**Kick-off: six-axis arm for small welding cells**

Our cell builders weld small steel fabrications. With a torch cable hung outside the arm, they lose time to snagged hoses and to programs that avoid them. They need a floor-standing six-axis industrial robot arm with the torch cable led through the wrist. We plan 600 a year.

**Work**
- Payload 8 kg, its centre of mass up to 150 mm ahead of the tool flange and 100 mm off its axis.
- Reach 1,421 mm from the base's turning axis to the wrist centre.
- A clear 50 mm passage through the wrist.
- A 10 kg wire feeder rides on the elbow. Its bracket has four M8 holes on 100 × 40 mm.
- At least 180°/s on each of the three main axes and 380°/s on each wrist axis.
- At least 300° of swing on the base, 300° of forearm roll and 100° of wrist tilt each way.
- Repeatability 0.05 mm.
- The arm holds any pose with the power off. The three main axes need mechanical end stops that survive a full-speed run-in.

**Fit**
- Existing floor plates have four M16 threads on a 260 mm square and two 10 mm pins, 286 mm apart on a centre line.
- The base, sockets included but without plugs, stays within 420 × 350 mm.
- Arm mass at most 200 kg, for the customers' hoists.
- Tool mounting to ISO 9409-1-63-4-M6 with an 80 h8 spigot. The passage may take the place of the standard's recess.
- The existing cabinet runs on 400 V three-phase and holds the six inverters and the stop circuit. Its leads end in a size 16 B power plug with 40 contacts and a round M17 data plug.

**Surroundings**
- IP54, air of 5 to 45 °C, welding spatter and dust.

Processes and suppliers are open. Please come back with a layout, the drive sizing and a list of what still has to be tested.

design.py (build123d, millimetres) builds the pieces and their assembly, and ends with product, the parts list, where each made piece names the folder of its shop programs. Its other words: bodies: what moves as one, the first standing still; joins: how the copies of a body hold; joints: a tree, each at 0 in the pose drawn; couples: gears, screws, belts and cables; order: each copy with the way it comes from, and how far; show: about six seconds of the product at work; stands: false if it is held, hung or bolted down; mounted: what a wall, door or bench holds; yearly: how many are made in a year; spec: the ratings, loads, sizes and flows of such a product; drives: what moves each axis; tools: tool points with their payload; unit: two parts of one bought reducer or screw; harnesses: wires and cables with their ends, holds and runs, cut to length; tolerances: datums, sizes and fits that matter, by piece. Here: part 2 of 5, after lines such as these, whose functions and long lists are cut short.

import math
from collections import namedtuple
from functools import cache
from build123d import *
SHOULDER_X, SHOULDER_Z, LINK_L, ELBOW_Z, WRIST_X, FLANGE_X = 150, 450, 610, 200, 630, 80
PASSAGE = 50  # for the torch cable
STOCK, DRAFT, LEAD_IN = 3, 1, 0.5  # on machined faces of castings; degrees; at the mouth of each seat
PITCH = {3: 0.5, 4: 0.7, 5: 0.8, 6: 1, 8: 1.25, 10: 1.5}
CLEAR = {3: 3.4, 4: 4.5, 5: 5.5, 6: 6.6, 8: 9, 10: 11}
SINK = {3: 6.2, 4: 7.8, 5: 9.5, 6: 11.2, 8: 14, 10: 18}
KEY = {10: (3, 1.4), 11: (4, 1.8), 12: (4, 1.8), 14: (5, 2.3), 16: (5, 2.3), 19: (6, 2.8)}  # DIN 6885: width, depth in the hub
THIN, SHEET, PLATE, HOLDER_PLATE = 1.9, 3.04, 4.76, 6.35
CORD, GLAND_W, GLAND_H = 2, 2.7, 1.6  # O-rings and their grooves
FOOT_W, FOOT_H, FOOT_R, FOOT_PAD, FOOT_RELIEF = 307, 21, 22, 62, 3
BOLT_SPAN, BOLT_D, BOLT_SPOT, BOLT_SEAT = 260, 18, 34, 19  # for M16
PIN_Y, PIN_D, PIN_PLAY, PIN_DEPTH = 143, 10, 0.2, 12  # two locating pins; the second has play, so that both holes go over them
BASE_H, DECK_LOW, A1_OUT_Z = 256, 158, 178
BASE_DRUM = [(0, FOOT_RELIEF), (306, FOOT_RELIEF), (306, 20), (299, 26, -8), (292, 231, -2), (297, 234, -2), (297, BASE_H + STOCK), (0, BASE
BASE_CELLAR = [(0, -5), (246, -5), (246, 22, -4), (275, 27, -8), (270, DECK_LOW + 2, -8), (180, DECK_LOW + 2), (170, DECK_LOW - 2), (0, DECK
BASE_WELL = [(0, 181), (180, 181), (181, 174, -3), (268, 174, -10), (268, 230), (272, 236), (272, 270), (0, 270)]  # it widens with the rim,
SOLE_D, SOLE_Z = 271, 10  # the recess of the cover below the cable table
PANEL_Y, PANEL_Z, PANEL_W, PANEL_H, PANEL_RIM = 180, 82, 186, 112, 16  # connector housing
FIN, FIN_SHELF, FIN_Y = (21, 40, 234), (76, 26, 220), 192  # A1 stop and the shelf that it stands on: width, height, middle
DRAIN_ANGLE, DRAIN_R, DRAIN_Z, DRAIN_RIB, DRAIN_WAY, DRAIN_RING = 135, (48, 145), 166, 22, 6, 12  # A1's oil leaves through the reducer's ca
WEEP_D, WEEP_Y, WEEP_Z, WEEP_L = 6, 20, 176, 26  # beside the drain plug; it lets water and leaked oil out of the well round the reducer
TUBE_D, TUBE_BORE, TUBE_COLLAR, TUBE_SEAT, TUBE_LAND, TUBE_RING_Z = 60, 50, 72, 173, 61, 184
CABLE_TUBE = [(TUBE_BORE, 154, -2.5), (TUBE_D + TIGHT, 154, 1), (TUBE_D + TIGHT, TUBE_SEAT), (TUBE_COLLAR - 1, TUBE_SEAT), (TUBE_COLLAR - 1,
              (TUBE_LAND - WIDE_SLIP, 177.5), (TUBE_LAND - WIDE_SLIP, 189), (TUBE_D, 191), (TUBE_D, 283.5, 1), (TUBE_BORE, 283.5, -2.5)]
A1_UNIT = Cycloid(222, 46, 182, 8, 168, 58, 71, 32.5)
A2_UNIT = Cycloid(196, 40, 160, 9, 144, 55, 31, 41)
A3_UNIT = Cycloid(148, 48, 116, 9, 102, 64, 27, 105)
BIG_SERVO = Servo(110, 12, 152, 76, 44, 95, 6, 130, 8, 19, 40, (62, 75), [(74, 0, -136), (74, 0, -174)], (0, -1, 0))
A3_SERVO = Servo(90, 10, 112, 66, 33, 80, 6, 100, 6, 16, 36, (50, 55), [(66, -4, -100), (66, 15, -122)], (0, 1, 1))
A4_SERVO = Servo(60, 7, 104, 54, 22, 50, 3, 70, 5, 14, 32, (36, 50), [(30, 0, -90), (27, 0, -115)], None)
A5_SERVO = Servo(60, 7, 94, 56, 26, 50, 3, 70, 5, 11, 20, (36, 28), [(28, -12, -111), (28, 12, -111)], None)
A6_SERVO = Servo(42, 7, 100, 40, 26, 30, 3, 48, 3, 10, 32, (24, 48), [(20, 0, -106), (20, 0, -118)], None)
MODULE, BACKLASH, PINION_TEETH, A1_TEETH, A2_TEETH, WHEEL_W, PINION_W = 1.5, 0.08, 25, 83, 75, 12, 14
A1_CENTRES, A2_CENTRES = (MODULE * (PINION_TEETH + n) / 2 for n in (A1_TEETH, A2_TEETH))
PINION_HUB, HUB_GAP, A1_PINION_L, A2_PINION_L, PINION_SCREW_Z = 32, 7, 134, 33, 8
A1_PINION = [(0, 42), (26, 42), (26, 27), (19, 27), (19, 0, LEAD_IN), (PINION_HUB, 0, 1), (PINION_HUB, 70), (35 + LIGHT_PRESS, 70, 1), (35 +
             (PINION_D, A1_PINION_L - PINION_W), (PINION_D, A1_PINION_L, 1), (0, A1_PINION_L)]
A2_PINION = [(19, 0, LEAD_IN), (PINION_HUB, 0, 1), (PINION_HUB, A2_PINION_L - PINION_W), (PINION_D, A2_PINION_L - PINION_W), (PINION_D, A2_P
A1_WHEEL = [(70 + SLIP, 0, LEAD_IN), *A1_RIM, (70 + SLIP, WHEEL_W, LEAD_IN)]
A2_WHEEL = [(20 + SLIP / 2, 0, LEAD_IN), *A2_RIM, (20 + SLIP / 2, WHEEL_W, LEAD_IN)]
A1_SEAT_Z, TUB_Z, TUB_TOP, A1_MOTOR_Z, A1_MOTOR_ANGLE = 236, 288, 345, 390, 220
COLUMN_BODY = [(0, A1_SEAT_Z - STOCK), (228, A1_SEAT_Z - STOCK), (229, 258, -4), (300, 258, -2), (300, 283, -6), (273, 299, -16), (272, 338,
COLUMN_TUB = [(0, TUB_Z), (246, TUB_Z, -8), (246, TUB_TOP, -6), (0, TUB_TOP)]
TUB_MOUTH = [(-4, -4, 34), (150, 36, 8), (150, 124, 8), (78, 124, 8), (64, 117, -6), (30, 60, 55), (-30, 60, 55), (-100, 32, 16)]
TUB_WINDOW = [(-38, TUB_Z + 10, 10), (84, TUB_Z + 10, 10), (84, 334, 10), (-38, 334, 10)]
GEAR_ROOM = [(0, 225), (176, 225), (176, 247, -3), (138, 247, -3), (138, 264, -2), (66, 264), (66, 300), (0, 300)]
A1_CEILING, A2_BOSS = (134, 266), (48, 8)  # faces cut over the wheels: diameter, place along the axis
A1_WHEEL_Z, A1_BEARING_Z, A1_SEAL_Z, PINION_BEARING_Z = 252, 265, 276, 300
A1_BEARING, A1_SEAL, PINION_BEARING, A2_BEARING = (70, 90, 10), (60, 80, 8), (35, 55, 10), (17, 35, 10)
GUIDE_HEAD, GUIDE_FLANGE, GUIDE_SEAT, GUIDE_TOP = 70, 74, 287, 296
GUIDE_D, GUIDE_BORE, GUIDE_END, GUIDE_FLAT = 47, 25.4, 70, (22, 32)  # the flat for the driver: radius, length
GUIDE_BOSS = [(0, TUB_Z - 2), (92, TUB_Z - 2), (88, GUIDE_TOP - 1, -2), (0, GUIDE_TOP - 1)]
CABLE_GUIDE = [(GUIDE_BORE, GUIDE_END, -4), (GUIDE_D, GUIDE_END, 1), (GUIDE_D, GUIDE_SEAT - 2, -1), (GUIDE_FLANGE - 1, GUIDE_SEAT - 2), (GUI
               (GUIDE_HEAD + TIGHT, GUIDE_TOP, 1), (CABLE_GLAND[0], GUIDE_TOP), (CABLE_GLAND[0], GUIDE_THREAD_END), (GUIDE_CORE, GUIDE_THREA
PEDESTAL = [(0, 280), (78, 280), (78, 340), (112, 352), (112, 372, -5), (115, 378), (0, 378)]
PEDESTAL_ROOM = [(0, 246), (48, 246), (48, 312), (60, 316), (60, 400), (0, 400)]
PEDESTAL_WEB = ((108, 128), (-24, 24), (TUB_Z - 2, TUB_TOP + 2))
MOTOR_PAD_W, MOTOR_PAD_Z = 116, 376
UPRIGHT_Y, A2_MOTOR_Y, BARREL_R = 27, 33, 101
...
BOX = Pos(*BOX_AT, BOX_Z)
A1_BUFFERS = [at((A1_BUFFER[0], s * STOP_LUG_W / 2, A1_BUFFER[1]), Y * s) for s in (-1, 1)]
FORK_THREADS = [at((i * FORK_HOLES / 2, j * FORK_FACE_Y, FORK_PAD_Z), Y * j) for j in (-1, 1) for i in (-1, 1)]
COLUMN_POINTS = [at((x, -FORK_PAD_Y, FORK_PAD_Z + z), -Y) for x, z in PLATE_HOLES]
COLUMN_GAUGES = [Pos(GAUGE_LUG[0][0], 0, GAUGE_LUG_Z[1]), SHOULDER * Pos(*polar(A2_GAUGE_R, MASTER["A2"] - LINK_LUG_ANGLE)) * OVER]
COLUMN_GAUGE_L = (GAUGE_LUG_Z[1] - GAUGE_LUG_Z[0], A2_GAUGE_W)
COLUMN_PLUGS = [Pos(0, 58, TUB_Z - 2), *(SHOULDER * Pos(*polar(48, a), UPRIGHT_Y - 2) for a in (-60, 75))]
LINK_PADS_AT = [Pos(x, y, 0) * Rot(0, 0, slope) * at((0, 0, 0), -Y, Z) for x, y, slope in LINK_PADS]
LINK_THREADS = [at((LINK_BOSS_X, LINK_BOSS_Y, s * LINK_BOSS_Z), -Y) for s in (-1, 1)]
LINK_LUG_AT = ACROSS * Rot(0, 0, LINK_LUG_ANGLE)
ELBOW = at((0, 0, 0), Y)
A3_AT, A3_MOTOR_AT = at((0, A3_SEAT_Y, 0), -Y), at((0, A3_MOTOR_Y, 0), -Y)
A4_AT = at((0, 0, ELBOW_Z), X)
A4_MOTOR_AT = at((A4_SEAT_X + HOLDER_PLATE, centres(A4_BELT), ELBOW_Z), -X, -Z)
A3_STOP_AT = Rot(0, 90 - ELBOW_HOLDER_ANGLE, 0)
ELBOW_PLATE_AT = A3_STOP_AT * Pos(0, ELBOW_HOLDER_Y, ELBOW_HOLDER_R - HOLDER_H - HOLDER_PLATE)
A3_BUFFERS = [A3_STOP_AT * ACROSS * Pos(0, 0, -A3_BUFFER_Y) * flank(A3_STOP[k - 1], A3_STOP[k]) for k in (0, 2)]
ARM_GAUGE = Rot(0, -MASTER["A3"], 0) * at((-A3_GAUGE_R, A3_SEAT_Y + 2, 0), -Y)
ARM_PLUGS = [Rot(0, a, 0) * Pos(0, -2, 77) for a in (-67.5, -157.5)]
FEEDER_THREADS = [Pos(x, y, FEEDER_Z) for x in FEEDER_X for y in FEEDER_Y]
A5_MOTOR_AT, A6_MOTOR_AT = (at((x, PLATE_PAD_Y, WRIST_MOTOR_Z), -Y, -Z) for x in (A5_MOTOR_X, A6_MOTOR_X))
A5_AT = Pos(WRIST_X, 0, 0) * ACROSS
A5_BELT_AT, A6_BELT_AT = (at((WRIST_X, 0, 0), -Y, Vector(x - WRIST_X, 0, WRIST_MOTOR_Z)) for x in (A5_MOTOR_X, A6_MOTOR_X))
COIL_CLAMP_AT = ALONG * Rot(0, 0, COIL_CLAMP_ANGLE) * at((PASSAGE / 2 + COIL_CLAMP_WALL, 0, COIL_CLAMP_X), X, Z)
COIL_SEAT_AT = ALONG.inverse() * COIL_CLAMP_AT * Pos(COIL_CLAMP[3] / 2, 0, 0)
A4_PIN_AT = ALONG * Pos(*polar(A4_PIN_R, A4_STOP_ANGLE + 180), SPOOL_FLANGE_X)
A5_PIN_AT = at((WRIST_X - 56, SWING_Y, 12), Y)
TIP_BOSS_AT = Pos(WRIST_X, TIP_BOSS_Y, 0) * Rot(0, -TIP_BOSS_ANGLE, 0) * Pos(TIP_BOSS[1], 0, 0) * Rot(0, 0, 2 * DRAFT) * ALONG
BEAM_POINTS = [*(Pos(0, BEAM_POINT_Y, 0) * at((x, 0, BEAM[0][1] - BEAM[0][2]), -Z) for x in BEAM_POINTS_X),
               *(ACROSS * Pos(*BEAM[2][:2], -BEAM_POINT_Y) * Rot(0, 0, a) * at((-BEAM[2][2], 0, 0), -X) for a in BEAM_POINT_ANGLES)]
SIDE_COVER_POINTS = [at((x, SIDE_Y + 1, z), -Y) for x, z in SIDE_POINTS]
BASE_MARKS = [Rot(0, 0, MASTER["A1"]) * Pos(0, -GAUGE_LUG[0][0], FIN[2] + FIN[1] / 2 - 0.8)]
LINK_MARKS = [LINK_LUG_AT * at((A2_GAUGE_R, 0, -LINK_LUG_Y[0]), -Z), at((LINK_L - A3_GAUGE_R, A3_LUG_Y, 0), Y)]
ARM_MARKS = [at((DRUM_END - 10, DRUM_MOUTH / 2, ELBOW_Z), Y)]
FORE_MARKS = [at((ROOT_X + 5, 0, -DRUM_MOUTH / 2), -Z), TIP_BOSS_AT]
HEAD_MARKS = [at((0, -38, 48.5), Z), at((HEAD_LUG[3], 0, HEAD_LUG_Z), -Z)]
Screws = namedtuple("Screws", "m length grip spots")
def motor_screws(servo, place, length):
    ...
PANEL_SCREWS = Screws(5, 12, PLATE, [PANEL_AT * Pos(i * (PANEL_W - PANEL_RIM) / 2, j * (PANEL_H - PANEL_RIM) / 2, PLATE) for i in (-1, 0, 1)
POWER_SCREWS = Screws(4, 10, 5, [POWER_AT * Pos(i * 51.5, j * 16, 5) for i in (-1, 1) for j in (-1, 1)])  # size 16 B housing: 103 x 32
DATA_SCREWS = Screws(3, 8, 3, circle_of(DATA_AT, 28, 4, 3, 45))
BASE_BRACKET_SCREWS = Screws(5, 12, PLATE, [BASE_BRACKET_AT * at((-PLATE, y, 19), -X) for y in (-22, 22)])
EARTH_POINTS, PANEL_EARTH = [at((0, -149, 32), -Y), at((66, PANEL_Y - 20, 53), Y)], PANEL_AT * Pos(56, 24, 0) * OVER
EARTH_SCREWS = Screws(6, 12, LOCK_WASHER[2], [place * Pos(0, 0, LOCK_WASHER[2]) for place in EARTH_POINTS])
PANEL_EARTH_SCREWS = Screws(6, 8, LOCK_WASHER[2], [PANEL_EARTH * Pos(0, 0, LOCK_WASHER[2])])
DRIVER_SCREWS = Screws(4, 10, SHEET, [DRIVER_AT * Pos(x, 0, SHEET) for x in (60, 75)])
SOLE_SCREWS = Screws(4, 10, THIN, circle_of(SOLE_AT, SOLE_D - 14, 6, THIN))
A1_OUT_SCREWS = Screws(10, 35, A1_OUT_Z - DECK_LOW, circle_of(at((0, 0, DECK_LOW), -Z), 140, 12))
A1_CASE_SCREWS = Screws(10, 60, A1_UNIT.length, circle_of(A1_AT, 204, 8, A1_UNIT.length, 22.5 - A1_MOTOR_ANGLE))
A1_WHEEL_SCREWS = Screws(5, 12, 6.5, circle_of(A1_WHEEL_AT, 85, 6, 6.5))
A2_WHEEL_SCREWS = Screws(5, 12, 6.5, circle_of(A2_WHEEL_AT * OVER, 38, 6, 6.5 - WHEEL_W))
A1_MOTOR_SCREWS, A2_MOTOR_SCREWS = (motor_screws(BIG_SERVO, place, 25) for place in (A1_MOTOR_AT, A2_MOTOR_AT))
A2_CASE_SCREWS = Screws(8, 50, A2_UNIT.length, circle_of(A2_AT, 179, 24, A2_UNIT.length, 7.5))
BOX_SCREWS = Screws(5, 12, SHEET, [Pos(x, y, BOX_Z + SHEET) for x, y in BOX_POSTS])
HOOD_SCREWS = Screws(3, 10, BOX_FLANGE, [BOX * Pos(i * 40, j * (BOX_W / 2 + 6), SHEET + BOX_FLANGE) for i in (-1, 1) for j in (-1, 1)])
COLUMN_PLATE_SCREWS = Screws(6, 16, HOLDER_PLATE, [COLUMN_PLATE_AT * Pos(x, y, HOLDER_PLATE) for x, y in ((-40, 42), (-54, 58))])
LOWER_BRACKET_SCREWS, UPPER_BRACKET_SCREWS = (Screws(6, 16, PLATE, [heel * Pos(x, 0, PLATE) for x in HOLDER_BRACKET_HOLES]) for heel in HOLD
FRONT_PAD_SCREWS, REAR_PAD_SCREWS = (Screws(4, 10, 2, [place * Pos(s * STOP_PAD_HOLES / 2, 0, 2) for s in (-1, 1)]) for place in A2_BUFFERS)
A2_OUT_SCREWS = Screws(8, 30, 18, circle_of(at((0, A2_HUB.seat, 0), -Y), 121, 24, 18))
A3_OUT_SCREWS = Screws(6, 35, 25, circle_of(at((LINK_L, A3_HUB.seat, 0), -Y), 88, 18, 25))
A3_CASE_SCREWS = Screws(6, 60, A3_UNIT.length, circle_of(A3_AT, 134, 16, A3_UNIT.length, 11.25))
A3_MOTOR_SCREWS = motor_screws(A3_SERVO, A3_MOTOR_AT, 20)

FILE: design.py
A3_INPUT_SCREWS = Screws(5, 20, 10, [A3_MOTOR_AT * Pos(0, 0, A3_SERVO.shaft_l + 10)])
ELBOW_PLATE_SCREWS = Screws(6, 16, HOLDER_PLATE, [ELBOW_PLATE_AT * Pos(0, y, HOLDER_PLATE) for y in (22, 36)])
A4_CASE_SCREWS = Screws(5, 20, 11, circle_of(A4_AT * OVER, 130, 8, 11 - A4_SEAT_X, 22.5))
A4_PULLEY_SCREWS = Screws(3, 12, 7.5, circle_of(A4_AT * OVER, 63, 6, -A4_PULLEY_X - 3.5))
A4_MOTOR_SCREWS, A5_MOTOR_SCREWS, A6_MOTOR_SCREWS = (motor_screws(servo, place, 12) for servo, place in ((A4_SERVO, A4_MOTOR_AT), (A5_SERVO, A5_MOTOR_AT), (A6_SERVO, A6_MOTOR_AT)))
A4_PLATE_SCREWS = Screws(5, 16, HOLDER_PLATE, [A4_MOTOR_AT * OVER * Pos(s * 43, 0, 0) for s in (-1, 1)])
BELT_COVER_AT = at((BELT_CASE_X - THIN, 0, ELBOW_Z), X)
BELT_COVER_SCREWS = Screws(4, 10, THIN, [BELT_COVER_AT * Pos(c, 0, 0) * Pos(*polar(r - BELT_CASE_WALL / 2, a)) * OVER
                                         for c, r, angles in ((0, BELT_CASE_R[0], (90, 180, 270)), (centres(A4_BELT), BELT_CASE_R[1], (-55, 55))) for a in angles])
COVER_SCREWS = Screws(4, 10, COVER_WALL, [at((x, -COVER_WALL, ELBOW_Z + s * COVER_SCREW_Z), -Y) for x in COVER_SCREW_X for s in (-1, 1)])
A4_OUT_SCREWS = Screws(6, 16, 8, circle_of(ALONG, 90, 8, A4_OUT_X + 8))
COIL_CLAMP_SCREWS = Screws(4, 8, 2 * COIL_CLAMP[2], [COIL_CLAMP_AT * Pos(COIL_CLAMP[3], 0, 2 * COIL_CLAMP[2])])
ROOT_SCREWS = Screws(5, 20, 7.5, circle_of(ALONG * OVER, 148, 12, 7.5 - ROOT_X, 15, skip=(5, 6)))
A5_PLATE_SCREWS, A6_PLATE_SCREWS = (Screws(6, 16, PLATE, [place * Pos(WRIST_MOTOR_Z - PLATE_SCREW_Z, s * 16, PLATE) for s in (-1, 1)]) for place in (A5_MOTOR_AT, A6_MOTOR_AT))
SIDE_COVER_SCREWS = Screws(4, 16, SIDE_GRIP, [at((x, SEAM_Y - SIDE_GRIP, z), -Y) for x, z in SIDE_SCREWS])
HATCH_SCREWS = Screws(4, 10, THIN, [at((x, FORK_Y + THIN, z), Y) for x, z in ((232, -32), (321, -33), (341, 49), (232, 50))])
A5_CASE_SCREWS = Screws(3, 8, 3.2, circle_of(A5_AT, 60, 12, A5_SEAT + 3.2))
A5_PULLEY_SCREWS = Screws(3, 12, 7.5, circle_of(A5_BELT_AT, 32, 4, 78.5, 45))
HEAD_SCREWS = Screws(3, 20, 15, circle_of(ACROSS * OVER, 85, 12, 15 - A5_OUT, skip=(11, 0, 1)))
CAP_SCREWS = Screws(3, 30, 22.5 + CASE_SHIM[2], circle_of(ALONG, 86, 8, HEAD_FACE + 22.5, 22.5))
FLANGE_SCREWS = Screws(3, 12, 7, circle_of(ALONG, 67, 8, A6_OUT_X + 7, 22.5))


# ======================================================================== Sketches and features that pieces share
def half_section(corners):
    """The face in the XZ plane that a round piece is revolved from."""
    points, edges, ends = [Vector(c[0] / 2, 0, c[1]) for c in corners], [], []
    for k, (corner, p) in enumerate(zip(corners, points)):
        size = corner[2] if len(corner) > 2 else 0
        back, on = (points[k - 1] - p).normalized(), (points[(k + 1) % len(points)] - p).normalized()
        half = math.radians(back.get_angle(on)) / 2
        leg = size if size >= 0 else -size / math.tan(half)
        ends.append((p + back * leg, p + on * leg))
        if size > 0:
            edges.append(Edge.make_line(*ends[-1]))
        elif size < 0:
            edges.append(Edge.make_three_point_arc(ends[-1][0], p + (back + on).normalized() * (size - size / math.sin(half)), ends[-1][1]))
    edges += [Edge.make_line(ends[k - 1][1], ends[k][0]) for k in range(len(ends))]
    return Face(Wire.combine(edges)[0])


def turned(corners, place=BASE):
    return place * Solid.revolve(half_section(corners), 360, Axis.Z)


def rod(d, z0, z1, place=BASE):
    return place * Solid.make_cylinder(d / 2, abs(z1 - z0), Plane.XY.offset(min(z0, z1)))


def block(xs, ys, zs, place=BASE, edge=0):
    box = Solid.make_box(*(max(v) - min(v) for v in (xs, ys, zs)), Plane((min(xs), min(ys), min(zs))))
    return place * (box.fillet(edge, box.edges()) if edge else box)


def seat(d, depth, place):
    """A bore that goes down from the face at place, with its lead-in."""
    return turned([(0, -depth), (d, -depth), (d, -LEAD_IN), (d + 2 * LEAD_IN, 0), (d + 2 * LEAD_IN, STOCK + 1), (0, STOCK + 1)], place)


def outline(circles, inset=0):
    """The face in the XY plane inside a taut line round the circles."""
    rings, lines = [(Vector(x, y), r - inset) for x, y, r in circles], []
    for (a, ra), (b, rb) in zip(rings, rings[1:] + rings[:1]):
        turn = math.atan2((b - a).Y, (b - a).X) - math.asin((rb - ra) / (b - a).length)
        out = Vector(math.sin(turn), -math.cos(turn))
        lines.append(Edge.make_line(a + out * ra, b + out * rb))
    arcs = [Edge.make_tangent_arc(line @ 1, line % 1, after @ 0) for line, after in zip(lines, lines[1:] + lines[:1])]
    return Face(Wire([edge for pair in zip(lines, arcs) for edge in pair]))


def oblong(length, width, r, x=0, y=0):
    return [(x + i * (length / 2 - r), y + j * (width / 2 - r), r) for i, j in ((-1, -1), (1, -1), (1, 1), (-1, 1))]


def slab(circles, z0, z1, place=BASE, draft=0, edge=0, inset=0):
    """An outline drawn out from z0 to z1, narrowing by the draft, its far edge rounded."""
    face = Pos(0, 0, z0) * outline(circles, inset)
    solid = Solid.extrude_taper(face, Z * abs(z1 - z0), draft) if draft else Solid.extrude(face, Z * abs(z1 - z0))
    if edge:
        solid = solid.fillet(edge, solid.faces().sort_by(Axis.Z)[-1].edges())
    return place * (solid if z1 > z0 else solid.mirror(Plane.XY.offset(z0)))


def seen_from(place, screws):
    return screws._replace(spots=[place.inverse() * spot for spot in screws.spots])


def tapped_hole(m, depth, place, pitch=None, drilled=None):
    """A blind thread under the face at place, with its core hole and the drill's point."""
    pitch = pitch or PITCH[m]
    core = round(m - pitch + 0.001, 1)
    end = drilled or depth + 2 * pitch
    return turned([(0, 0), (m, 0), (m, -depth), (core, -depth), (core, -end), (0, -end - core / 2 * math.tan(math.radians(20)))], place)


def zero_marks(places):
    return [rod(ZERO_MARK[0], -ZERO_MARK[1], 1, place) for place in places]


def oil_port(place, drilled):
    return [tapped_hole(OIL_PLUG[0], OIL_PLUG[2] + 2, place, OIL_PLUG[1], drilled), rod(OIL_PLUG[3] + 2, 0, 4, place)]


def gauge_hole(place, through):
    return rod(GAUGE_HOLE, -through - 0.5, 0.5, place)


def buffer_holes(places):
    return [tapped_hole(BUFFER[2], BUFFER[3] + 2, place) for place in places]


def thread_depth(screws):
    return screws.length - screws.grip + 2 * PITCH[screws.m]


def tapped(screws, through=0):
    """The threads that the screws go into: blind, or through so much."""
    mouths = [spot * Pos(0, 0, -screws.grip) for spot in screws.spots]
    return [rod(screws.m, -through, 0, mouth) if through else tapped_hole(screws.m, thread_depth(screws), mouth) for mouth in mouths]


def all_tapped(*sets):
    return [hole for screws in sets for hole in tapped(screws)]


def cleared(screws, sunk=0):
    """The holes that the screws pass, counterbored if their heads are sunk."""
    d, low = CLEAR[screws.m], -screws.grip - 0.01
    return [turned([(0, low), (d, low), (d, 0), (SINK[screws.m], 0), (SINK[screws.m], sunk), (0, sunk)], spot) if sunk else rod(d, low, 0.01, spot) for spot in screws.spots]


# ======================================================================== Castings: as poured, then as machined
@cache
def base_casting():
    with BuildPart() as base:
        revolve(half_section(BASE_DRUM), Axis.Z)
        add(slab(oblong(FOOT_W, FOOT_W, FOOT_R), FOOT_RELIEF, FOOT_H, draft=DRAFT, edge=3))
        with GridLocations(FOOT_W - FOOT_PAD, FOOT_W - FOOT_PAD, 2, 2):
            add(slab(oblong(FOOT_PAD, FOOT_PAD, FOOT_R), FOOT_RELIEF, -STOCK, draft=3))
        with Locations((0, 0, BOLT_SEAT)), GridLocations(BOLT_SPAN, BOLT_SPAN, 2, 2):
            Cylinder(BOLT_SPOT / 2, FOOT_H, align=UP, mode=CUT)
        add(slab(oblong(PANEL_W, PANEL_H, 10), -80, STOCK, PANEL_AT, DRAFT, inset=-1.5))
        add([slab(oblong(width, height, 4, y=z), -128, -FIN_Y - reach, ACROSS, DRAFT, 2) for (width, height, z), reach in ((FIN, 0), (FIN_SHELF, 3))])
        revolve(half_section(BASE_CELLAR), Axis.Z, mode=CUT)
        revolve(half_section(BASE_WELL), Axis.Z, mode=CUT)
        add(slab(oblong(PANEL_W - 2 * PANEL_RIM, PANEL_H - 2 * PANEL_RIM, 8), -90, 10, PANEL_AT), mode=CUT)
        add([rod(16, -19, -2, EARTH_POINTS[0]), slab(oblong(24, 24, 8, 4, 4), -22, 2, EARTH_POINTS[1]), rod(DRAIN_RIB, -DRAIN_L - 7, -2, DRAIN_PLUG)])
        add(rod(TUBE_D - 2 * STOCK, 0, BASE_H), mode=CUT)
    return base.part


def make_base():
    with BuildPart() as base:
        add(base_casting())
        split(bisect_by=Plane.XY, keep=Keep.TOP)
        split(bisect_by=Plane.XY.offset(BASE_H), keep=Keep.BOTTOM)
        add(slab(oblong(PANEL_W + 4, PANEL_H + 4, 10), 0, 5, PANEL_AT), mode=CUT)
        add(seat(A1_UNIT.carrier, 3, Pos(0, 0, A1_OUT_Z + 3)), mode=CUT)
        add(rod(TUBE_COLLAR, TUBE_SEAT, BASE_H), mode=CUT)
        add(seat(TUBE_D, 30, Pos(0, 0, TUBE_SEAT)), mode=CUT)
        with Locations((0, 0, FOOT_H)), GridLocations(BOLT_SPAN, BOLT_SPAN, 2, 2):
            Hole(BOLT_D / 2)
        add([rod(PIN_D + play, 0, FOOT_RELIEF + PIN_DEPTH, Pos(0, s * PIN_Y, 0)) for s, play in ((-1, 0), (1, PIN_PLAY))], mode=CUT)
        add([rod(SOLE_D, 0, SOLE_Z), *tapped(SOLE_SCREWS)], mode=CUT)
        add([rod(14, 0, 6, EARTH_POINTS[0]), rod(20, 0, 6, EARTH_POINTS[1])], mode=CUT)
        add([*oil_port(DRAIN_PLUG, DRAIN_L), rod(DRAIN_WAY, DRAIN_Z - A1_OUT_Z, 0, DRAIN_AT), rod(DRAIN_RING, -GLAND_H, 0, DRAIN_AT)], mode=CUT)
        add(rod(WEEP_D, -WEEP_L, STOCK, WEEP_AT), mode=CUT)
        add(cleared(A1_OUT_SCREWS, 3) + tapped(PANEL_SCREWS) + tapped(EARTH_SCREWS) + zero_marks(BASE_MARKS), mode=CUT)
    return base.part


def a2_saddle():
    corner = lambda angle, r, side: (*tuple((Pos(SHOULDER_X, SHOULDER_Z) * Rot(0, 0, -angle) * Pos(r, side * A2_STOP_EDGE)).position)[:2], A2_STOP_EDGE)
    (front, rear), (inner, front_r, rear_r) = A2_STOP_ANGLES, A2_STOP_R
    circles = [corner(rear, inner, 1), corner(rear, rear_r, 1), *A2_ARCH, corner(front, front_r, -1), corner(front, inner, -1)]
    return slab(circles, -A2_STOP_Y[1], -A2_STOP_Y[0], ACROSS, edge=2) - rod(HOLDER_ROOM, -HOLDER_W, HOLDER_W / 2 + 2, ACROSS * Pos(*A2_ARCH[1][:2]))


@cache
def column_casting():
    with BuildPart() as column:
        revolve(half_section(COLUMN_BODY), Axis.Z)
        add(slab(oblong(*FORK_PAD, 4, y=FORK_PAD_Z), -FORK_PAD_Y, FORK_PAD_Y, ACROSS))
        add([slab(oblong(FORK_FACE_W, FORK_PAD[1], 4, s * (FORK_PAD[0] - FORK_FACE_W) / 2, FORK_PAD_Z), -FORK_FACE_Y, FORK_FACE_Y, ACROSS) for s in (-1, 1)])
        revolve(half_section(COLUMN_TUB), Axis.Z, mode=CUT)
        add(slab(TUB_MOUTH, 320, 400), mode=CUT)
        add(slab(TUB_WINDOW, 60, 170, ALONG), mode=CUT)
        add([a2_saddle(), turned(GUIDE_BOSS)])
        add(rod(A2_UNIT.case + 4, -140, -UPRIGHT_Y, SHOULDER), mode=CUT)
        add([slab(UPRIGHT, 0, UPRIGHT_Y, ACROSS, DRAFT, 2), slab(UPRIGHT, 0, -UPRIGHT_Y, ACROSS, DRAFT, 4)])
        add(rod(A2_UNIT.case, -2, STOCK, A2_AT))
        add(slab(oblong(MOTOR_PAD_W, MOTOR_PAD_W, 14), 14, -STOCK, A2_MOTOR_AT, DRAFT))
        add([turned(PEDESTAL, Pos(*A1_MOTOR_XY)), block(*PEDESTAL_WEB, Rot(0, 0, A1_MOTOR_ANGLE))])
        add(slab(oblong(MOTOR_PAD_W, MOTOR_PAD_W, 14, *A1_MOTOR_XY), A1_MOTOR_Z + STOCK, MOTOR_PAD_Z, edge=3))
        add([slab(STOP_LUG, -STOP_LUG_W / 2, STOP_LUG_W / 2, ACROSS), block(*STOP_ROOT, edge=3)])
        add(slab(GAUGE_LUG, GAUGE_LUG_Z[1], GAUGE_LUG_Z[0], edge=3))
        add(slab(A2_GAUGE_BOSS, 0, -A2_GAUGE_W, ACROSS, DRAFT, 3))
        add([turned([(0, TUB_Z - 4), (22, TUB_Z - 4), (18, BOX_Z + 2), (0, BOX_Z + 2)], Pos(x, y)) for x, y in BOX_POSTS])
        add([rod(18, -HOLDER_PLATE - 4, -HOLDER_PLATE, spot) for spot in COLUMN_PLATE_SCREWS.spots])
        revolve(half_section(GEAR_ROOM), Axis.Z, mode=CUT)
        add(turned(PEDESTAL_ROOM, Pos(*A1_MOTOR_XY)), mode=CUT)
        add(turned(A2_GEAR_ROOM, SHOULDER), mode=CUT)
        add(turned(A2_PINION_ROOM, SHOULDER * Pos(-A2_CENTRES, 0, 0)), mode=CUT)
    return column.part


def make_column():
    with BuildPart() as column:
        add(column_casting())
        add(rod(240, 0, 10, A1_AT), mode=CUT)
        add(seat(A1_UNIT.spigot, A1_UNIT.depth + 1, A1_AT), mode=CUT)
        add(rod(A1_CEILING[0], A1_WHEEL_Z, A1_CEILING[1]), mode=CUT)
        add(seat(A1_BEARING[1], A1_BEARING_Z + A1_BEARING[2] - A1_CEILING[1], at((0, 0, A1_CEILING[1]), -Z)), mode=CUT)
        add(seat(A1_SEAL[1], A1_SEAL[2] + 1, at((0, 0, A1_SEAL_Z - 1), -Z)), mode=CUT)
        add([rod(GUIDE_FLANGE, A1_SEAL_Z, GUIDE_SEAT), seat(GUIDE_HEAD, GUIDE_TOP - GUIDE_SEAT, at((0, 0, GUIDE_SEAT), -Z))], mode=CUT)
        add(rod(A2_UNIT.case + 2, 0, 10, A2_AT), mode=CUT)
        add(seat(A2_UNIT.spigot, A2_UNIT.depth + 1, A2_AT), mode=CUT)
        add(rod(A2_BOSS[0], 0, A2_BOSS[1], SHOULDER), mode=CUT)
        add(seat(A2_BEARING[1], A2_BEARING[2], at((SHOULDER_X, A2_BEARING_Y - A2_BEARING[2], SHOULDER_Z), -Y)), mode=CUT)
        add([slab(oblong(MOTOR_PAD_W + 2, MOTOR_PAD_W + 2, 14), 0, -10, place) for place in (A1_MOTOR_AT, A2_MOTOR_AT)], mode=CUT)
        add([seat(BIG_SERVO.spigot, BIG_SERVO.spigot_l + 0.5, place * OVER) for place in (A1_MOTOR_AT, A2_MOTOR_AT)], mode=CUT)
        add(rod(PINION_BEARING[1], PINION_BEARING_Z, A1_MOTOR_Z, Pos(*A1_MOTOR_XY)), mode=CUT)
        add([rod(20, BOX_Z, BOX_Z + STOCK, Pos(x, y)) for x, y in BOX_POSTS], mode=CUT)
        add(all_tapped(A1_CASE_SCREWS, A2_CASE_SCREWS, A2_MOTOR_SCREWS, A1_MOTOR_SCREWS, BOX_SCREWS, COLUMN_PLATE_SCREWS), mode=CUT)
        add([tapped_hole(*FORK_THREAD, place) for place in FORK_THREADS], mode=CUT)
        add(rod(BUFFER[2], -STOP_LUG_W, 0, A1_BUFFERS[0]), mode=CUT)
        add([gauge_hole(*gauge) for gauge in zip(COLUMN_GAUGES, COLUMN_GAUGE_L)] + zero_marks(COLUMN_POINTS), mode=CUT)
        add([cut for place in COLUMN_PLUGS for cut in oil_port(place, COLUMN_PORT)], mode=CUT)
    return column.part


def link_line(points, shift=0):
    return Edge.make_spline([Vector(x, y + shift) for x, y in points])


def link_band(outer=0, inner=0):
    """All between the link arm's outer and inner face, or so far inside them."""
    a, b = link_line(LINK_OUTER, outer), link_line(LINK_INNER, -inner)
    face = Face(Wire([a, Edge.make_line(a @ 1, b @ 1), b, Edge.make_line(b @ 0, a @ 0)]))
    return Solid.extrude(Pos(0, 0, -100) * face, Z * 200)

@cache
def link_casting():
    with BuildPart() as room:
        add(slab(LINK_PLAN, 70, 240, ACROSS, DRAFT, inset=LINK_WALL))
        add(link_band(LINK_WALL + DISH_DEPTH, LINK_WALL), mode=Mode.INTERSECT)
        add(block(LINK_ROOM, (-300, 0), (-100, 100)), mode=Mode.INTERSECT)
        fillet([edge for face in room.faces().sort_by(SortBy.AREA)[-2:] for edge in face.edges()], LINK_WALL / 2)
    with BuildPart() as link:
        add(slab(LINK_PLAN, 70, 240, ACROSS, DRAFT))
        add(link_band(), mode=Mode.INTERSECT)
        fillet([edge for face in link.faces().sort_by(SortBy.AREA)[-2:] for edge in face.edges()], LINK_EDGE)
        path = link_line(LINK_OUTER, DISH_DEPTH - DISH_R).trim(*DISH_RUN)
        add(Solid.sweep(Face(Wire.make_circle(DISH_R, Plane(path @ 0, link_line(LINK_OUTER).tangent_at(DISH_RUN[0]).cross(Z), path % 0))), path), mode=CUT)
        add([slab(circles, -LINK_LUG_Y[2], -top, LINK_LUG_AT, edge=1) for circles, top in zip((LINK_LUG, LINK_LUG_FOOT), LINK_LUG_Y)])
        for hub, unit in ((A2_HUB, A2_UNIT), (A3_HUB, A3_UNIT)):
            place = at((hub.x, 0, 0), Y)
            add(turned([(0, hub.floor - 8), (unit.carrier + 12, hub.floor - 8), (unit.carrier + 10, hub.seat + 3), (0, hub.seat + 3)], place))
            add(turned([(0, hub.crown), (hub.disc, hub.crown, -3), (hub.disc + 2, hub.floor, -2), (hub.pocket, hub.floor, -2), (hub.pocket + 5, -230), (0, -230)], place), mode=CUT)
        add([turned([(0, -190), (20, -190), (17, LINK_BOSS_Y, -2), (0, LINK_BOSS_Y)], at((LINK_BOSS_X, 0, s * LINK_BOSS_Z), Y)) for s in (-1, 1)])
        add([slab(oblong(150, HOLDER_W + 10, 4), 30, 0, place, 6) for place in LINK_PADS_AT], mode=CUT)
        add([slab(oblong(2 * DISH_R, HOLDER_W + 4, 4), -DISH_DEPTH, 0, place, 6) for place in LINK_PADS_AT])
        add([turned([(0, -12), (LINK_PIP_D + 2, -12), (LINK_PIP_D, 0, -1), (0, 0)], at(spot, -Y)) for spot in LINK_PIPS])
        add(slab(A3_LUG, A3_LUG_ROOT, A3_LUG_Y, at((LINK_L, 0, 0), Y, -X), edge=2))
        add(slab(A3_LUG_RIB, -A3_LUG_RIB_W / 2, A3_LUG_RIB_W / 2, at((LINK_L, 0, 0), -Z, -X)))
        add(room.part, mode=CUT)
        add([rod(16, -PLATE - 20, -PLATE - 2, spot) for spot in LOWER_BRACKET_SCREWS.spots + UPPER_BRACKET_SCREWS.spots])
        add([rod(LINK_WINDOW_D, -230, -170, at((x, 0, 0), Y)) for x in LINK_WINDOWS], mode=CUT)
    return link.part


def make_link_arm():
    with BuildPart() as link:
        add(link_casting())
        for hub, unit, screws in ((A2_HUB, A2_UNIT, A2_OUT_SCREWS), (A3_HUB, A3_UNIT, A3_OUT_SCREWS)):
            add(seat(unit.carrier, 3, at((hub.x, hub.seat + 3, 0), Y)), mode=CUT)
            add(cleared(screws, 3), mode=CUT)
        add(all_tapped(LOWER_BRACKET_SCREWS, UPPER_BRACKET_SCREWS, FRONT_PAD_SCREWS, REAR_PAD_SCREWS), mode=CUT)
        add([tapped_hole(*LINK_THREAD, place) for place in LINK_THREADS] + zero_marks(LINK_MARKS), mode=CUT)
    return link.part


def belt_case():
    return [(0, 0, BELT_CASE_R[0]), (centres(A4_BELT), 0, BELT_CASE_R[1])]


def drum_cone(inset=0, start=0, end=ROOT_X):
    """All within the skin of the drum and its cover, or so far inside it."""
    across = lambda x: 2 * (DRUM_R - inset) + (DRUM_MOUTH - 2 * DRUM_R) * (x - A4_SEAT_X) / (DRUM_END - A4_SEAT_X)
    return turned([(0, start), (across(start), start), (across(end), end), (0, end)], A4_AT)


@cache
def arm_casting():
    c = centres(A4_BELT)
    with BuildPart() as drum:
        add(drum_cone(0, A4_SEAT_X - 1, DRUM_END))
        add([rod(FEEDER_BOSS, -70, 2, place) for place in FEEDER_THREADS])
        add([block((x - FEEDER_WEB / 2, x + FEEDER_WEB / 2), FEEDER_Y, (FEEDER_Z - 70, FEEDER_Z - 4)) for x in FEEDER_X])
        add(rod(WRIST_ENTRY_D + 10, 0, DRUM_ENTRY_L, Pos(DRUM_ENTRY)))
        add(rod(2 * (DRUM_R - DRUM_WALL), 0, DRUM_END, A4_AT), mode=CUT)
        split(bisect_by=Plane.XZ, keep=Keep.BOTTOM)
        add(turned(DRUM_RING_CAST, A4_AT))
        add([rod(12, -22, -COVER_WALL, spot) for spot in COVER_SCREWS.spots])
        add(slab(A4_STOP, *A4_STOP_X, A4_AT * Rot(0, 0, A4_STOP_ANGLE)))
    with BuildPart() as arm:
        add(turned(ELBOW_BARREL, ELBOW))
        loft([Pos(0, 0, z) * outline(oblong(front - back, 2 * half, 7, (front + back) / 2)) for z, back, front, half in NECK])
        add(slab(belt_case(), -20, BELT_CASE_X + 2, A4_AT, inset=-4), mode=CUT)
        add(turned(A4_PLATE, A4_AT))
        add(drum.part)
        add(slab(belt_case(), BELT_FLOOR_X + 2, BELT_CASE_X - 2, A4_AT))
        add(slab([(20, 0, 62), (c, -A4_LOBE_Z, A4_LOBE_R + 1), (c, A4_LOBE_Z, A4_LOBE_R + 1)], A4_SEAT_X - 1.5, 36, A4_AT, edge=3))
        add(slab(oblong(*A4_PAD, c), A4_SEAT_X - 4, A4_SEAT_X + 2, A4_AT))
        add(slab(A3_STOP, 0, -A3_STOP_Y, A3_STOP_AT * ACROSS, edge=1.5))
        add(block((-A3_STOP_FOOT / 2, A3_STOP_FOOT / 2), (A3_SEAT_Y + 2, 24), (70, ELBOW_HOLDER_R - HOLDER_H - HOLDER_PLATE), A3_STOP_AT, 2))
        add(slab(A3_GAUGE_BOSS, -A3_SEAT_Y - 2, -A3_SEAT_Y - 2 - A3_GAUGE_W, ACROSS, edge=3))
        add(turned(A3_GEAR_ROOM, ELBOW), mode=CUT)
        add(slab(belt_case(), 0, BELT_FLOOR_X, A4_AT, edge=2, inset=BELT_CASE_WALL), mode=CUT)
        add([rod(84, 0, 60, A4_AT), rod(A4_PULLEY_HOLE, 0, 60, A4_AT * Pos(c, 0, 0))], mode=CUT)
    return arm.part


def make_arm_housing():
    with BuildPart() as arm:
        add(arm_casting())
        add(rod(A3_UNIT.case + 2, 0, 10, A3_AT), mode=CUT)
        add(seat(A3_UNIT.spigot, A3_UNIT.depth + 1, A3_AT), mode=CUT)
        add(rod(A3_RECESS, -30, 0, A3_MOTOR_AT), mode=CUT)
        add(seat(A3_SERVO.spigot, A3_SERVO.spigot_l + 0.5, A3_MOTOR_AT * OVER), mode=CUT)
        add(rod(141, A4_SEAT_X, A4_SEAT_X + 4, A4_AT), mode=CUT)
        add(seat(A4_SPIGOT, 7.5, A4_AT * Pos(0, 0, A4_SEAT_X)), mode=CUT)
        add(slab(oblong(*A4_PAD, centres(A4_BELT)), A4_SEAT_X, A4_SEAT_X + 4, A4_AT, inset=-1), mode=CUT)
        add([rod(DRUM_RING[1] + 1, DRUM_RING_X[1], ROOT_X, A4_AT), rod(DRUM_RING[0], A4_STOP_X[1] + 1, ROOT_X, A4_AT)], mode=CUT)
        add([cut for place in FEEDER_THREADS for cut in (rod(FEEDER_BOSS + 2, 0, STOCK, place), tapped_hole(*FEEDER_THREAD, place))], mode=CUT)
        add(slab(belt_case(), 0, BELT_CASE_X, A4_AT, inset=-2), mode=CUT)
        add(all_tapped(A3_CASE_SCREWS, A3_MOTOR_SCREWS, ELBOW_PLATE_SCREWS, A4_PLATE_SCREWS, BELT_COVER_SCREWS, COVER_SCREWS), mode=CUT)
        add(cleared(A4_CASE_SCREWS, 45), mode=CUT)
        add([*buffer_holes(A3_BUFFERS), gauge_hole(ARM_GAUGE, A3_GAUGE_W), *zero_marks(ARM_MARKS)], mode=CUT)
        add(rod(WRIST_ENTRY_D, 0, DRUM_ENTRY_L, Pos(DRUM_ENTRY)), mode=CUT)
        for place in ARM_PLUGS:
            add(oil_port(place, ARM_PORT), mode=CUT)
    return arm.part


def side_bosses(y0, y1):
    return [rod(SIDE_BOSS_D, y0, y1, at((x, 0, z), Y)) for x, z in SIDE_SCREWS]


@cache
def forearm_casting():
    nose = Plane(FORK_NOSE[0], z_dir=FORK_NOSE[1])
    with BuildPart() as fork:
        add(slab(FORK, CHANNEL_R + 12, -FORK_Y, ACROSS, DRAFT))
        split(bisect_by=nose, keep=Keep.BOTTOM)
        far = [face for face in fork.faces().filter_by(GeomType.PLANE) if face.normal_at().Y > 0.2]
        fillet(list({edge for face in far for edge in face.edges()}), FORK_EDGE)
        add(block((0, 500), (-60, CHANNEL_R - 10), (-70, 14)), mode=CUT)
    with BuildPart() as bay:
        add(slab(MOTOR_BAY, 80, -PRONG_Y[1], ACROSS, edge=4))
        split(bisect_by=nose.offset(-5), keep=Keep.BOTTOM)
        add(slab(PRONG_ROOM, 1 - PRONG_Y[1], -PRONG_Y[0], ACROSS, edge=4))
        add(slab(HATCH, -60, -100, ACROSS))
        add(side_bosses(-100, TRAY_Y + 2), mode=CUT)
    with BuildPart() as tray:
        add(slab(BEAM, 90, -TRAY_Y, ACROSS, inset=RIM))
        add(slab(oblong(*PLATE_PAD), 0, 2 - PLATE_PAD_Y, ACROSS), mode=CUT)
        add(side_bosses(-100, 0) + [rod(2 * TIP_R, 0, A5_WALL - 1, A5_AT), rod(A5_WALL_D - 2, 0, A5_WALL + 2, A5_AT)], mode=CUT)
    with BuildPart() as fore:
        add(slab(BEAM, -SEAM_Y + 2, CHANNEL_R - 2, ACROSS, DRAFT))
        add(slab(BEAM_RAMP, -80, 130), mode=CUT)
        add(fork.part)
        add(slab([(0, -100, CHANNEL_R + 1), (0, 0, CHANNEL_R)], 200, 420, ALONG), mode=CUT)
        add(turned(CHANNEL_FLARE, ALONG), mode=CUT)
        add(turned(ROOT_DISC, ALONG))
        add(slab([(0, 0, TIP_BOSS[0] / 2), (-20, 0, TIP_BOSS[0] / 2 + 1)], -5, 0, TIP_BOSS_AT, edge=1))
        split(bisect_by=Plane.XZ.offset(2 - SEAM_Y), keep=Keep.BOTTOM)
        add(turned([(0, 190), (PASSAGE + 2, 190), (PASSAGE + 2, 228), (PASSAGE + 8, 233), (0, 233)], ALONG), mode=CUT)
        add(bay.part, mode=CUT)
        add(tray.part, mode=CUT)
        add(slab(BEAM_POCKET, 70, -BEAM_POCKET_Y, ACROSS, edge=4), mode=CUT)
        add(slab(HATCH, -FORK_Y, -100, ACROSS, inset=-HATCH_LAP - 1), mode=CUT)
    return fore.part


def make_forearm():
    with BuildPart() as fore:
        add(forearm_casting())
        split(bisect_by=Plane.XZ.offset(-SEAM_Y), keep=Keep.BOTTOM)
        split(bisect_by=Plane.YZ.offset(ROOT_X), keep=Keep.TOP)
        add(seat(SPOOL_PILOT, 5, at((ROOT_X, 0, 0), -X)), mode=CUT)
        add(slab(oblong(*PLATE_PAD), -PLATE_PAD_Y, -SEAM_Y, ACROSS, inset=-1), mode=CUT)
        add(rod(WRIST_ENTRY_D, 200, 222, ALONG * Pos(*WRIST_ENTRY)), mode=CUT)
        add([rod(SWING_D, 0, -SWING_Y, A5_AT), rod(A5_POCKET, 0, A5_SEAT, A5_AT), rod(A5_WALL_D, A5_WALL, -SEAM_Y, A5_AT)], mode=CUT)
        add(seat(A5_SPIGOT, 10, A5_AT * Pos(0, 0, A5_SEAT) * OVER), mode=CUT)
        add(cleared(A5_CASE_SCREWS, 4) + zero_marks(FORE_MARKS + BEAM_POINTS), mode=CUT)
        add([tapped_hole(*ROOT_THREAD, spot * Pos(0, 0, -ROOT_SCREWS.grip)) for spot in ROOT_SCREWS.spots], mode=CUT)
        add(all_tapped(SIDE_COVER_SCREWS, HATCH_SCREWS, A5_PLATE_SCREWS, A6_PLATE_SCREWS), mode=CUT)
        add([rod(STOP_PIN[2], TRAY_Y - SWING_Y, 0, A5_PIN_AT), rod(A4_PIN_WAY, 0, A4_PIN[1] - A4_SLEEVE[1] + 2, A4_PIN_AT)], mode=CUT)
    return fore.part


@cache
def side_crown(wall=0, past=2):
    """All within the side cover's skin, or so far inside it; it runs on past the seam."""
    rim, high = [(x, z, r - 1.25 * wall) for x, z, r in BEAM], SEAM_Y + past - SIDE_Y - wall
    contour = lambda share: outline([[a + (b - a) * share for a, b in zip(*pair)] for pair in zip(rim, SIDE_RIDGE)])
    arch = Bezier(*SIDE_ARCH).positions([(k / SIDE_SECTIONS) ** 1.3 for k in range(SIDE_SECTIONS + 1)])
    with BuildPart() as crown:
        loft([ACROSS * Pos(0, 0, up * high - SEAM_Y - past) * contour(across) for across, up, _ in arch])
    return crown.part


@cache
def side_cover_casting():
    skin, hollow = side_crown(), side_crown(SIDE_WALL, 3)
    bosses = [outline(BEAM).outer_wire().closest_points((x, z, 0)) for x, z in SIDE_SCREWS]  # each runs from its screw into the wall
    with BuildPart() as room:
        add(hollow)
        add([slab([(x, z, SIDE_BOSS_D / 2) for x, z, _ in ends], -SIDE_Y, -SEAM_Y - 5, ACROSS, DRAFT) for ends in bosses], mode=CUT)
    with BuildPart() as cover:
        add(skin)
        add(slab(oblong(*FIELD[:2], 4), 1, -10, ACROSS * Pos(*FIELD_AT, -SIDE_Y) * Rot(0, 0, FIELD_SLOPE), 10) - Pos(0, FIELD[2], 0) * skin, mode=CUT)
        add(room.part, mode=CUT)
    return cover.part


def make_side_cover():
    casting = side_cover_casting()
    with BuildPart() as cover:
        add(casting)
        split(bisect_by=Plane.XZ.offset(-SEAM_Y), keep=Keep.TOP)
        add(cleared(SIDE_COVER_SCREWS, SEAM_Y - SIDE_Y) + zero_marks(SIDE_COVER_POINTS), mode=CUT)
    return cover.part


@cache
def head_casting():
    with BuildPart() as head:
        add(turned(HEAD_RING, ALONG))
        add(turned(HEAD_HUB, ACROSS))
        add([block(*HEAD_WEB, edge=6), slab(oblong(*HEAD_LUG), -38, HEAD_LUG_Z, draft=8, edge=1)])
        add(rod(PASSAGE, 0, 70, ALONG), mode=CUT)
        add(turned([(0, 35), (44, 35, -3), (46, 60), (0, 60)], ACROSS * Pos(-8, 0, 0)), mode=CUT)
    return head.part


def make_wrist_head():
    with BuildPart() as head:
        add(head_casting())
        split(bisect_by=Plane.YZ.offset(HEAD_SEAT), keep=Keep.BOTTOM)
        add(rod(2 * TIP_R, A5_OUT, 60, ACROSS), mode=CUT)
        add(rod(PASSAGE + 1, -50, 20, ALONG), mode=CUT)  # keeps the hub's cast face clear of the passage; left bare
        for bores, face, place in ((HEAD_BORES, HEAD_SEAT, ALONG), (HUB_BORES, A5_OUT, ACROSS)):
            for d, floor in bores[:-1]:
                add(rod(d, floor, 60, place), mode=CUT)
            add(seat(bores[-1][0], face - bores[-1][1], place * Pos(0, 0, face)), mode=CUT)
        add(seat(A6_SEAL[1], 1, ALONG * Pos(0, 0, HEAD_BORES[2][1])), mode=CUT)
        add(rod(HUB_GROOVE[1], HUB_GROOVE[2], A5_OUT, ACROSS) - rod(HUB_GROOVE[0], 0, A5_OUT, ACROSS), mode=CUT)
        add(cleared(HEAD_SCREWS, 60) + tapped(CAP_SCREWS) + zero_marks(HEAD_MARKS), mode=CUT)
    return head.part


def cover_notches(grow):
    """The pockets that the cover's screws sit in, or the wall round them."""
    return [slab(oblong(COVER_NOTCH + 2, 42, 5, x, s * (COVER_SCREW_Z + 15.5)), 60, COVER_WALL - grow * 2, at((0, 0, ELBOW_Z), -Y), DRAFT, inset=-grow) for x in COVER_SCREW_X for s in (-1, 1)]


def cover_grooves(wall):
    """The grooves along the cover, or what stands in from them through a wall so thick."""
    ends = lambda s: [(x, ELBOW_Z + s * COVER_GROOVE_Z, COVER_GROOVE[0] / 2 + wall) for x in COVER_GROOVE_X]
    return [slab(ends(s), DRUM_R, DRUM_R - 30, ACROSS, DRAFT) - drum_cone(COVER_GROOVE[1] + wall) for s in (-1, 1)]


def cover_skin():
    pips = [turned([(0, DRUM_R - 30), (COVER_PIP + 1, DRUM_R - 30), (COVER_PIP, DRUM_R), (0, DRUM_R)], at((x, 0, ELBOW_Z + s * COVER_GROOVE_Z), -Y)) for x in COVER_GROOVE_X for s in (-1, 1)]
    with BuildPart() as skin:
        add(drum_cone())
        add(slab(oblong(DRUM_END - A4_SEAT_X + 0.5, 240, 5, (DRUM_END + A4_SEAT_X - 0.5) / 2, ELBOW_Z), 0, 100, ACROSS, 0.6), mode=Mode.INTERSECT)
        add(cover_notches(0) + [groove - pips for groove in cover_grooves(0)], mode=CUT)
        add(cleared(COVER_SCREWS), mode=CUT)
    return skin.part


def cover_room(end=ROOT_X):
    with BuildPart() as room:
        add(drum_cone(COVER_WALL, end=end))
        add(cover_notches(2), mode=CUT)
        cone = room.faces().sort_by(SortBy.AREA)[-1]
        fillet([edge for edge in cone.edges() if edge in room.edges(Select.NEW) and edge.center().Y < 0], COVER_WALL / 2)
        add(cover_grooves(COVER_WALL), mode=CUT)
    return room.part


def make_drive_cover():
    with BuildPart() as cover:
        add(cover_skin())
        add(cover_room(), mode=CUT)
    return cover.part


def hood_casting():
    with BuildPart() as hood:
        add(slab(oblong(BOX_L, BOX_W, 10), -2, BOX_H, draft=DRAFT, edge=6))
        add(slab(oblong(BOX_L - 16, BOX_W + 24, 7), -2, BOX_FLANGE, draft=2))
        add(slab(oblong(BOX_L, BOX_W, 10), -3, BOX_H - BOX_WALL, draft=DRAFT, edge=3, inset=BOX_WALL), mode=CUT)
    return hood.part


def make_resolver_hood():
    with BuildPart() as hood:
        add(hood_casting())
        split(bisect_by=Plane.XY, keep=Keep.TOP)
        add(cleared(seen_from(BOX * Pos(0, 0, SHEET), HOOD_SCREWS)), mode=CUT)
    return hood.part


# ======================================================================== Turned pieces
def keyway(bore, z0, z1):
    return block((0, bore / 2 + KEY[bore][1]), (-KEY[bore][0] / 2, KEY[bore][0] / 2), (z0, z1))


def key_shape(shaft, length, z):
    """A round-ended key as it lies in its shaft, toward +x."""
    width, top = KEY[shaft][0], shaft / 2 + KEY[shaft][1] - 0.3
    return slab([(s * (length - width) / 2, 0, width / 2) for s in (-1, 1)], top - width, top, at((0, 0, z), X, Z))


def half_tooth(module, teeth, r, backlash):
    """Half the angle, in radians, that an involute tooth of 20 degrees fills at the radius r."""
    involute, pressure = lambda a: math.tan(a) - a, math.radians(20)
    return (math.pi / 2 - backlash / module) / teeth + involute(pressure) - involute(math.acos(min(1, module * teeth / 2 * math.cos(pressure) / r)))


def tooth_gaps(teeth, z0, z1):
    """What the hob takes from a spur gear; a tooth stands on +x."""
    pitch = MODULE * teeth / 2
    root, radii = pitch - 1.25 * MODULE, (pitch - 0.75 * MODULE, pitch, pitch + 1.05 * MODULE)
    flank = [Vector(*polar(r, 180 / teeth - math.degrees(half_tooth(MODULE, teeth, r, BACKLASH)))) for r in radii]
    foot = Vector(root, 0.85 * root * (math.pi / teeth - half_tooth(MODULE, teeth, root, BACKLASH)))
    half = [Edge.make_line((root, 0), foot), Edge.make_line(foot, flank[0]), Edge.make_three_point_arc(*flank), Edge.make_line(flank[2], (pitch + 2 * MODULE, 0))]
    gap = Solid.extrude(Pos(0, 0, z0) * Face(Wire(half + [edge.mirror(Plane.XZ) for edge in half[::-1]])), Z * (z1 - z0))
    return [Rot(0, 0, 360 * (k + 0.5) / teeth) * gap for k in range(teeth)]


def round_piece(corners):
    with BuildPart() as piece:
        revolve(half_section(corners), Axis.Z)
    return piece.part


def pinion(corners, length, key_l):
    with BuildPart() as gear:
        revolve(half_section(corners), Axis.Z)
        add(tooth_gaps(PINION_TEETH, length - PINION_W, length), mode=CUT)
        add(keyway(BIG_SERVO.shaft, 0, key_l), mode=CUT)
        add(rod(5, 0, PINION_HUB, at((0, 0, PINION_SCREW_Z), X)), mode=CUT)
    return gear.part


def make_a1_pinion():
    return pinion(A1_PINION, A1_PINION_L, A1_PINION[2][1])


def make_a2_pinion():
    return pinion(A2_PINION, A2_PINION_L, A2_PINION_L)


def make_a1_wheel():
    with BuildPart() as wheel:
        revolve(half_section(A1_WHEEL), Axis.Z)
        add(tooth_gaps(A1_TEETH, 0, WHEEL_W), mode=CUT)
        add(cleared(seen_from(A1_WHEEL_AT, A1_WHEEL_SCREWS), WHEEL_W), mode=CUT)
    return wheel.part


def make_a2_wheel():
    with BuildPart() as wheel:
        revolve(half_section(A2_WHEEL), Axis.Z)
        add(tooth_gaps(A2_TEETH, 0, WHEEL_W), mode=CUT)
        add(cleared(seen_from(A2_WHEEL_AT, A2_WHEEL_SCREWS), WHEEL_W), mode=CUT)
    return wheel.part


def make_cable_tube():
    with BuildPart() as tube:
        revolve(half_section(CABLE_TUBE), Axis.Z)
        add(ring_groove(TUBE_LAND, TUBE_RING_Z), mode=CUT)
    return tube.part


def make_cable_guide():
    with BuildPart() as guide:
        revolve(half_section(CABLE_GUIDE), Axis.Z)
        add(block((GUIDE_FLAT[0], GUIDE_D), (-GUIDE_D, GUIDE_D), (0, GUIDE_END + GUIDE_FLAT[1])), mode=CUT)
        add(tapped(seen_from(GUIDE_AT, DRIVER_SCREWS), GUIDE_FLAT[0]), mode=CUT)
    return guide.part


def make_liner():
    return round_piece(LINER)


def make_gauge_bush():
    return round_piece(GAUGE_BUSH)


def make_a4_spool():
    with BuildPart() as spool:
        revolve(half_section(SPOOL), Axis.Z)
        add(cleared(seen_from(ALONG, A4_OUT_SCREWS), ROOT_X), mode=CUT)  # the driver reaches them through the front flange
        add(cleared(seen_from(ALONG, ROOT_SCREWS), ROOT_X - SPOOL_FLANGE_X), mode=CUT)
        add([rod(WRIST_ENTRY_D, SPOOL_FLANGE_X, ROOT_X, Pos(*WRIST_ENTRY)), rod(A4_PIN_SEAT, 0, ROOT_X - SPOOL_FLANGE_X, ALONG.inverse() * A4_PIN_AT)], mode=CUT)
        add([rod(COIL_CLAMP_SEAT, 0, 2, COIL_SEAT_AT), *tapped(seen_from(ALONG, COIL_CLAMP_SCREWS), COIL_CLAMP_WALL + 1)], mode=CUT)
    return spool.part


def pulley_d(teeth):
    return round(2 * (pitch_r(teeth) - BELT_LAND), 2)

def groove_outline(teeth):
    """One groove of an AT5 pulley, on +x."""
    floor, slope = pulley_d(teeth) / 2 - GROOVE_DEPTH - GROOVE_RELIEF, math.radians(GROOVE_FLANK)
    y = GROOVE_W / 2 - GROOVE_RELIEF * math.tan(slope) - GROOVE_R * math.tan(math.pi / 4 - slope / 2)
    return [(floor + GROOVE_R + out, side * (y + out * math.tan(slope)), GROOVE_R) for out, side in ((0, 1), (0, -1), (2.5, -1), (2.5, 1))]


def grooves(teeth, z0, phase=0):
    groove = slab(groove_outline(teeth), z0, z0 + PULLEY_W)
    return [Rot(0, 0, 360 * (k + phase) / teeth) * groove for k in range(teeth)]


A4_PULLEY = [(A4_PULLEY_BORE, A4_PULLEY_X, LEAD_IN), (pulley_d(A4_BELT[1]), A4_PULLEY_X), (pulley_d(A4_BELT[1]), 36), (75, 36), (75, 36 + A4_PULLEY_RIM), (70, 36 + A4_PULLEY_RIM, LEAD_IN), (70, 36), (A4_PULLEY_BORE, 36)]
A5_PULLEY = [*A5_PULLEY_BORE, *((pulley_d(A5_BELT[1]), A5_PULLEY_BORE[k][1]) for k in (-1, 0))]
A6_PULLEY = [*A6_PULLEY_BORE, *((pulley_d(A6_BELT[1]), A6_PULLEY_BORE[k][1]) for k in (-1, 0))]


def make_a4_pulley():
    with BuildPart() as pulley:
        revolve(half_section(A4_PULLEY), Axis.Z)
        add(grooves(A4_BELT[1], A4_PULLEY_X), mode=CUT)
        add(cleared(seen_from(A4_AT, A4_PULLEY_SCREWS), 5), mode=CUT)
    return pulley.part


def make_a5_pulley():
    with BuildPart() as pulley:
        revolve(half_section(A5_PULLEY), Axis.Z)
        add(grooves(A5_BELT[1], -A5_BELT_Y - PULLEY_W / 2), mode=CUT)
        add(rod(CREEP_GROOVE[0], CREEP_RING_Z - CREEP_GROOVE[1] / 2, CREEP_RING_Z + CREEP_GROOVE[1] / 2), mode=CUT)
        add(cleared(seen_from(A5_BELT_AT, A5_PULLEY_SCREWS), 5), mode=CUT)
    return pulley.part


def make_a6_pulley():
    with BuildPart() as pulley:
        revolve(half_section(A6_PULLEY), Axis.Z)
        add(grooves(A6_BELT[1], -A6_BELT_Y - PULLEY_W / 2), mode=CUT)
        add(keyway(SHAFT_BEARING[0], 0, -SIDE_Y), mode=CUT)
    return pulley.part


def make_a6_pulley_flange():
    return round_piece(A6_PULLEY_FLANGE)


def make_a6_shaft():
    with BuildPart() as shaft:
        revolve(half_section(A6_SHAFT), Axis.Z)
        for z in CLIP_AT:
            revolve(half_section([(CLIP_GROOVE[0], z), (13, z), (13, z + CLIP_GROOVE[1]), (CLIP_GROOVE[0], z + CLIP_GROOVE[1])]), Axis.Z, mode=CUT)
        add([key_shape(SHAFT_BEARING[0], SHAFT_KEY_L, z) for z in SHAFT_KEY_AT], mode=CUT)
    return shaft.part


def make_guard_ring():
    with BuildPart() as ring:
        revolve(half_section(GUARD_RING), Axis.Z)
        add(cleared(seen_from(ALONG, CAP_SCREWS), 5), mode=CUT)
    return ring.part


def make_tool_flange():
    with BuildPart() as flange:
        revolve(half_section(TOOL_FLANGE), Axis.Z)
        add([tapped_hole(*TOOL_THREAD, spot) for spot in circle_of(BASE, TOOL_CIRCLE, 4, FLANGE_X, 45)], mode=CUT)
        add([ring_groove(A6_PILOT, FLANGE_RING_X), *cleared(seen_from(ALONG, FLANGE_SCREWS), TOOL_SPIGOT[1])], mode=CUT)
        with Locations((0, TOOL_CIRCLE / 2, FLANGE_X)):
            Hole(TOOL_PIN[0] / 2, TOOL_PIN[1])
    return flange.part


# ======================================================================== Sheet pieces
def flat_piece(circles, thickness, holes):
    with BuildPart() as piece:
        extrude(outline(circles), thickness, dir=Z)
        add(holes, mode=CUT)
    return piece.part


def slots(screws, way):
    """Long holes that let a motor move to tension its belt."""
    return [slab([(s * PLATE_SLOT / 2, 0, CLEAR[screws.m] / 2) for s in (-1, 1)], -1, 9, at((spot.position.X, spot.position.Y, 0), Z, way)) for spot in screws.spots]


def make_connector_panel():
    here = lambda screws: seen_from(PANEL_AT, screws)
    windows = [slab(oblong(*POWER_WINDOW, 3), -9, 1, PANEL_AT.inverse() * POWER_AT), rod(DATA_WINDOW, -9, 1, PANEL_AT.inverse() * DATA_AT)]
    threads = [hole for screws in (POWER_SCREWS, DATA_SCREWS, PANEL_EARTH_SCREWS) for hole in tapped(here(screws), PLATE)]
    return flat_piece(oblong(PANEL_W, PANEL_H, 10), PLATE, windows + cleared(here(PANEL_SCREWS)) + cleared(here(BASE_BRACKET_SCREWS)) + threads)
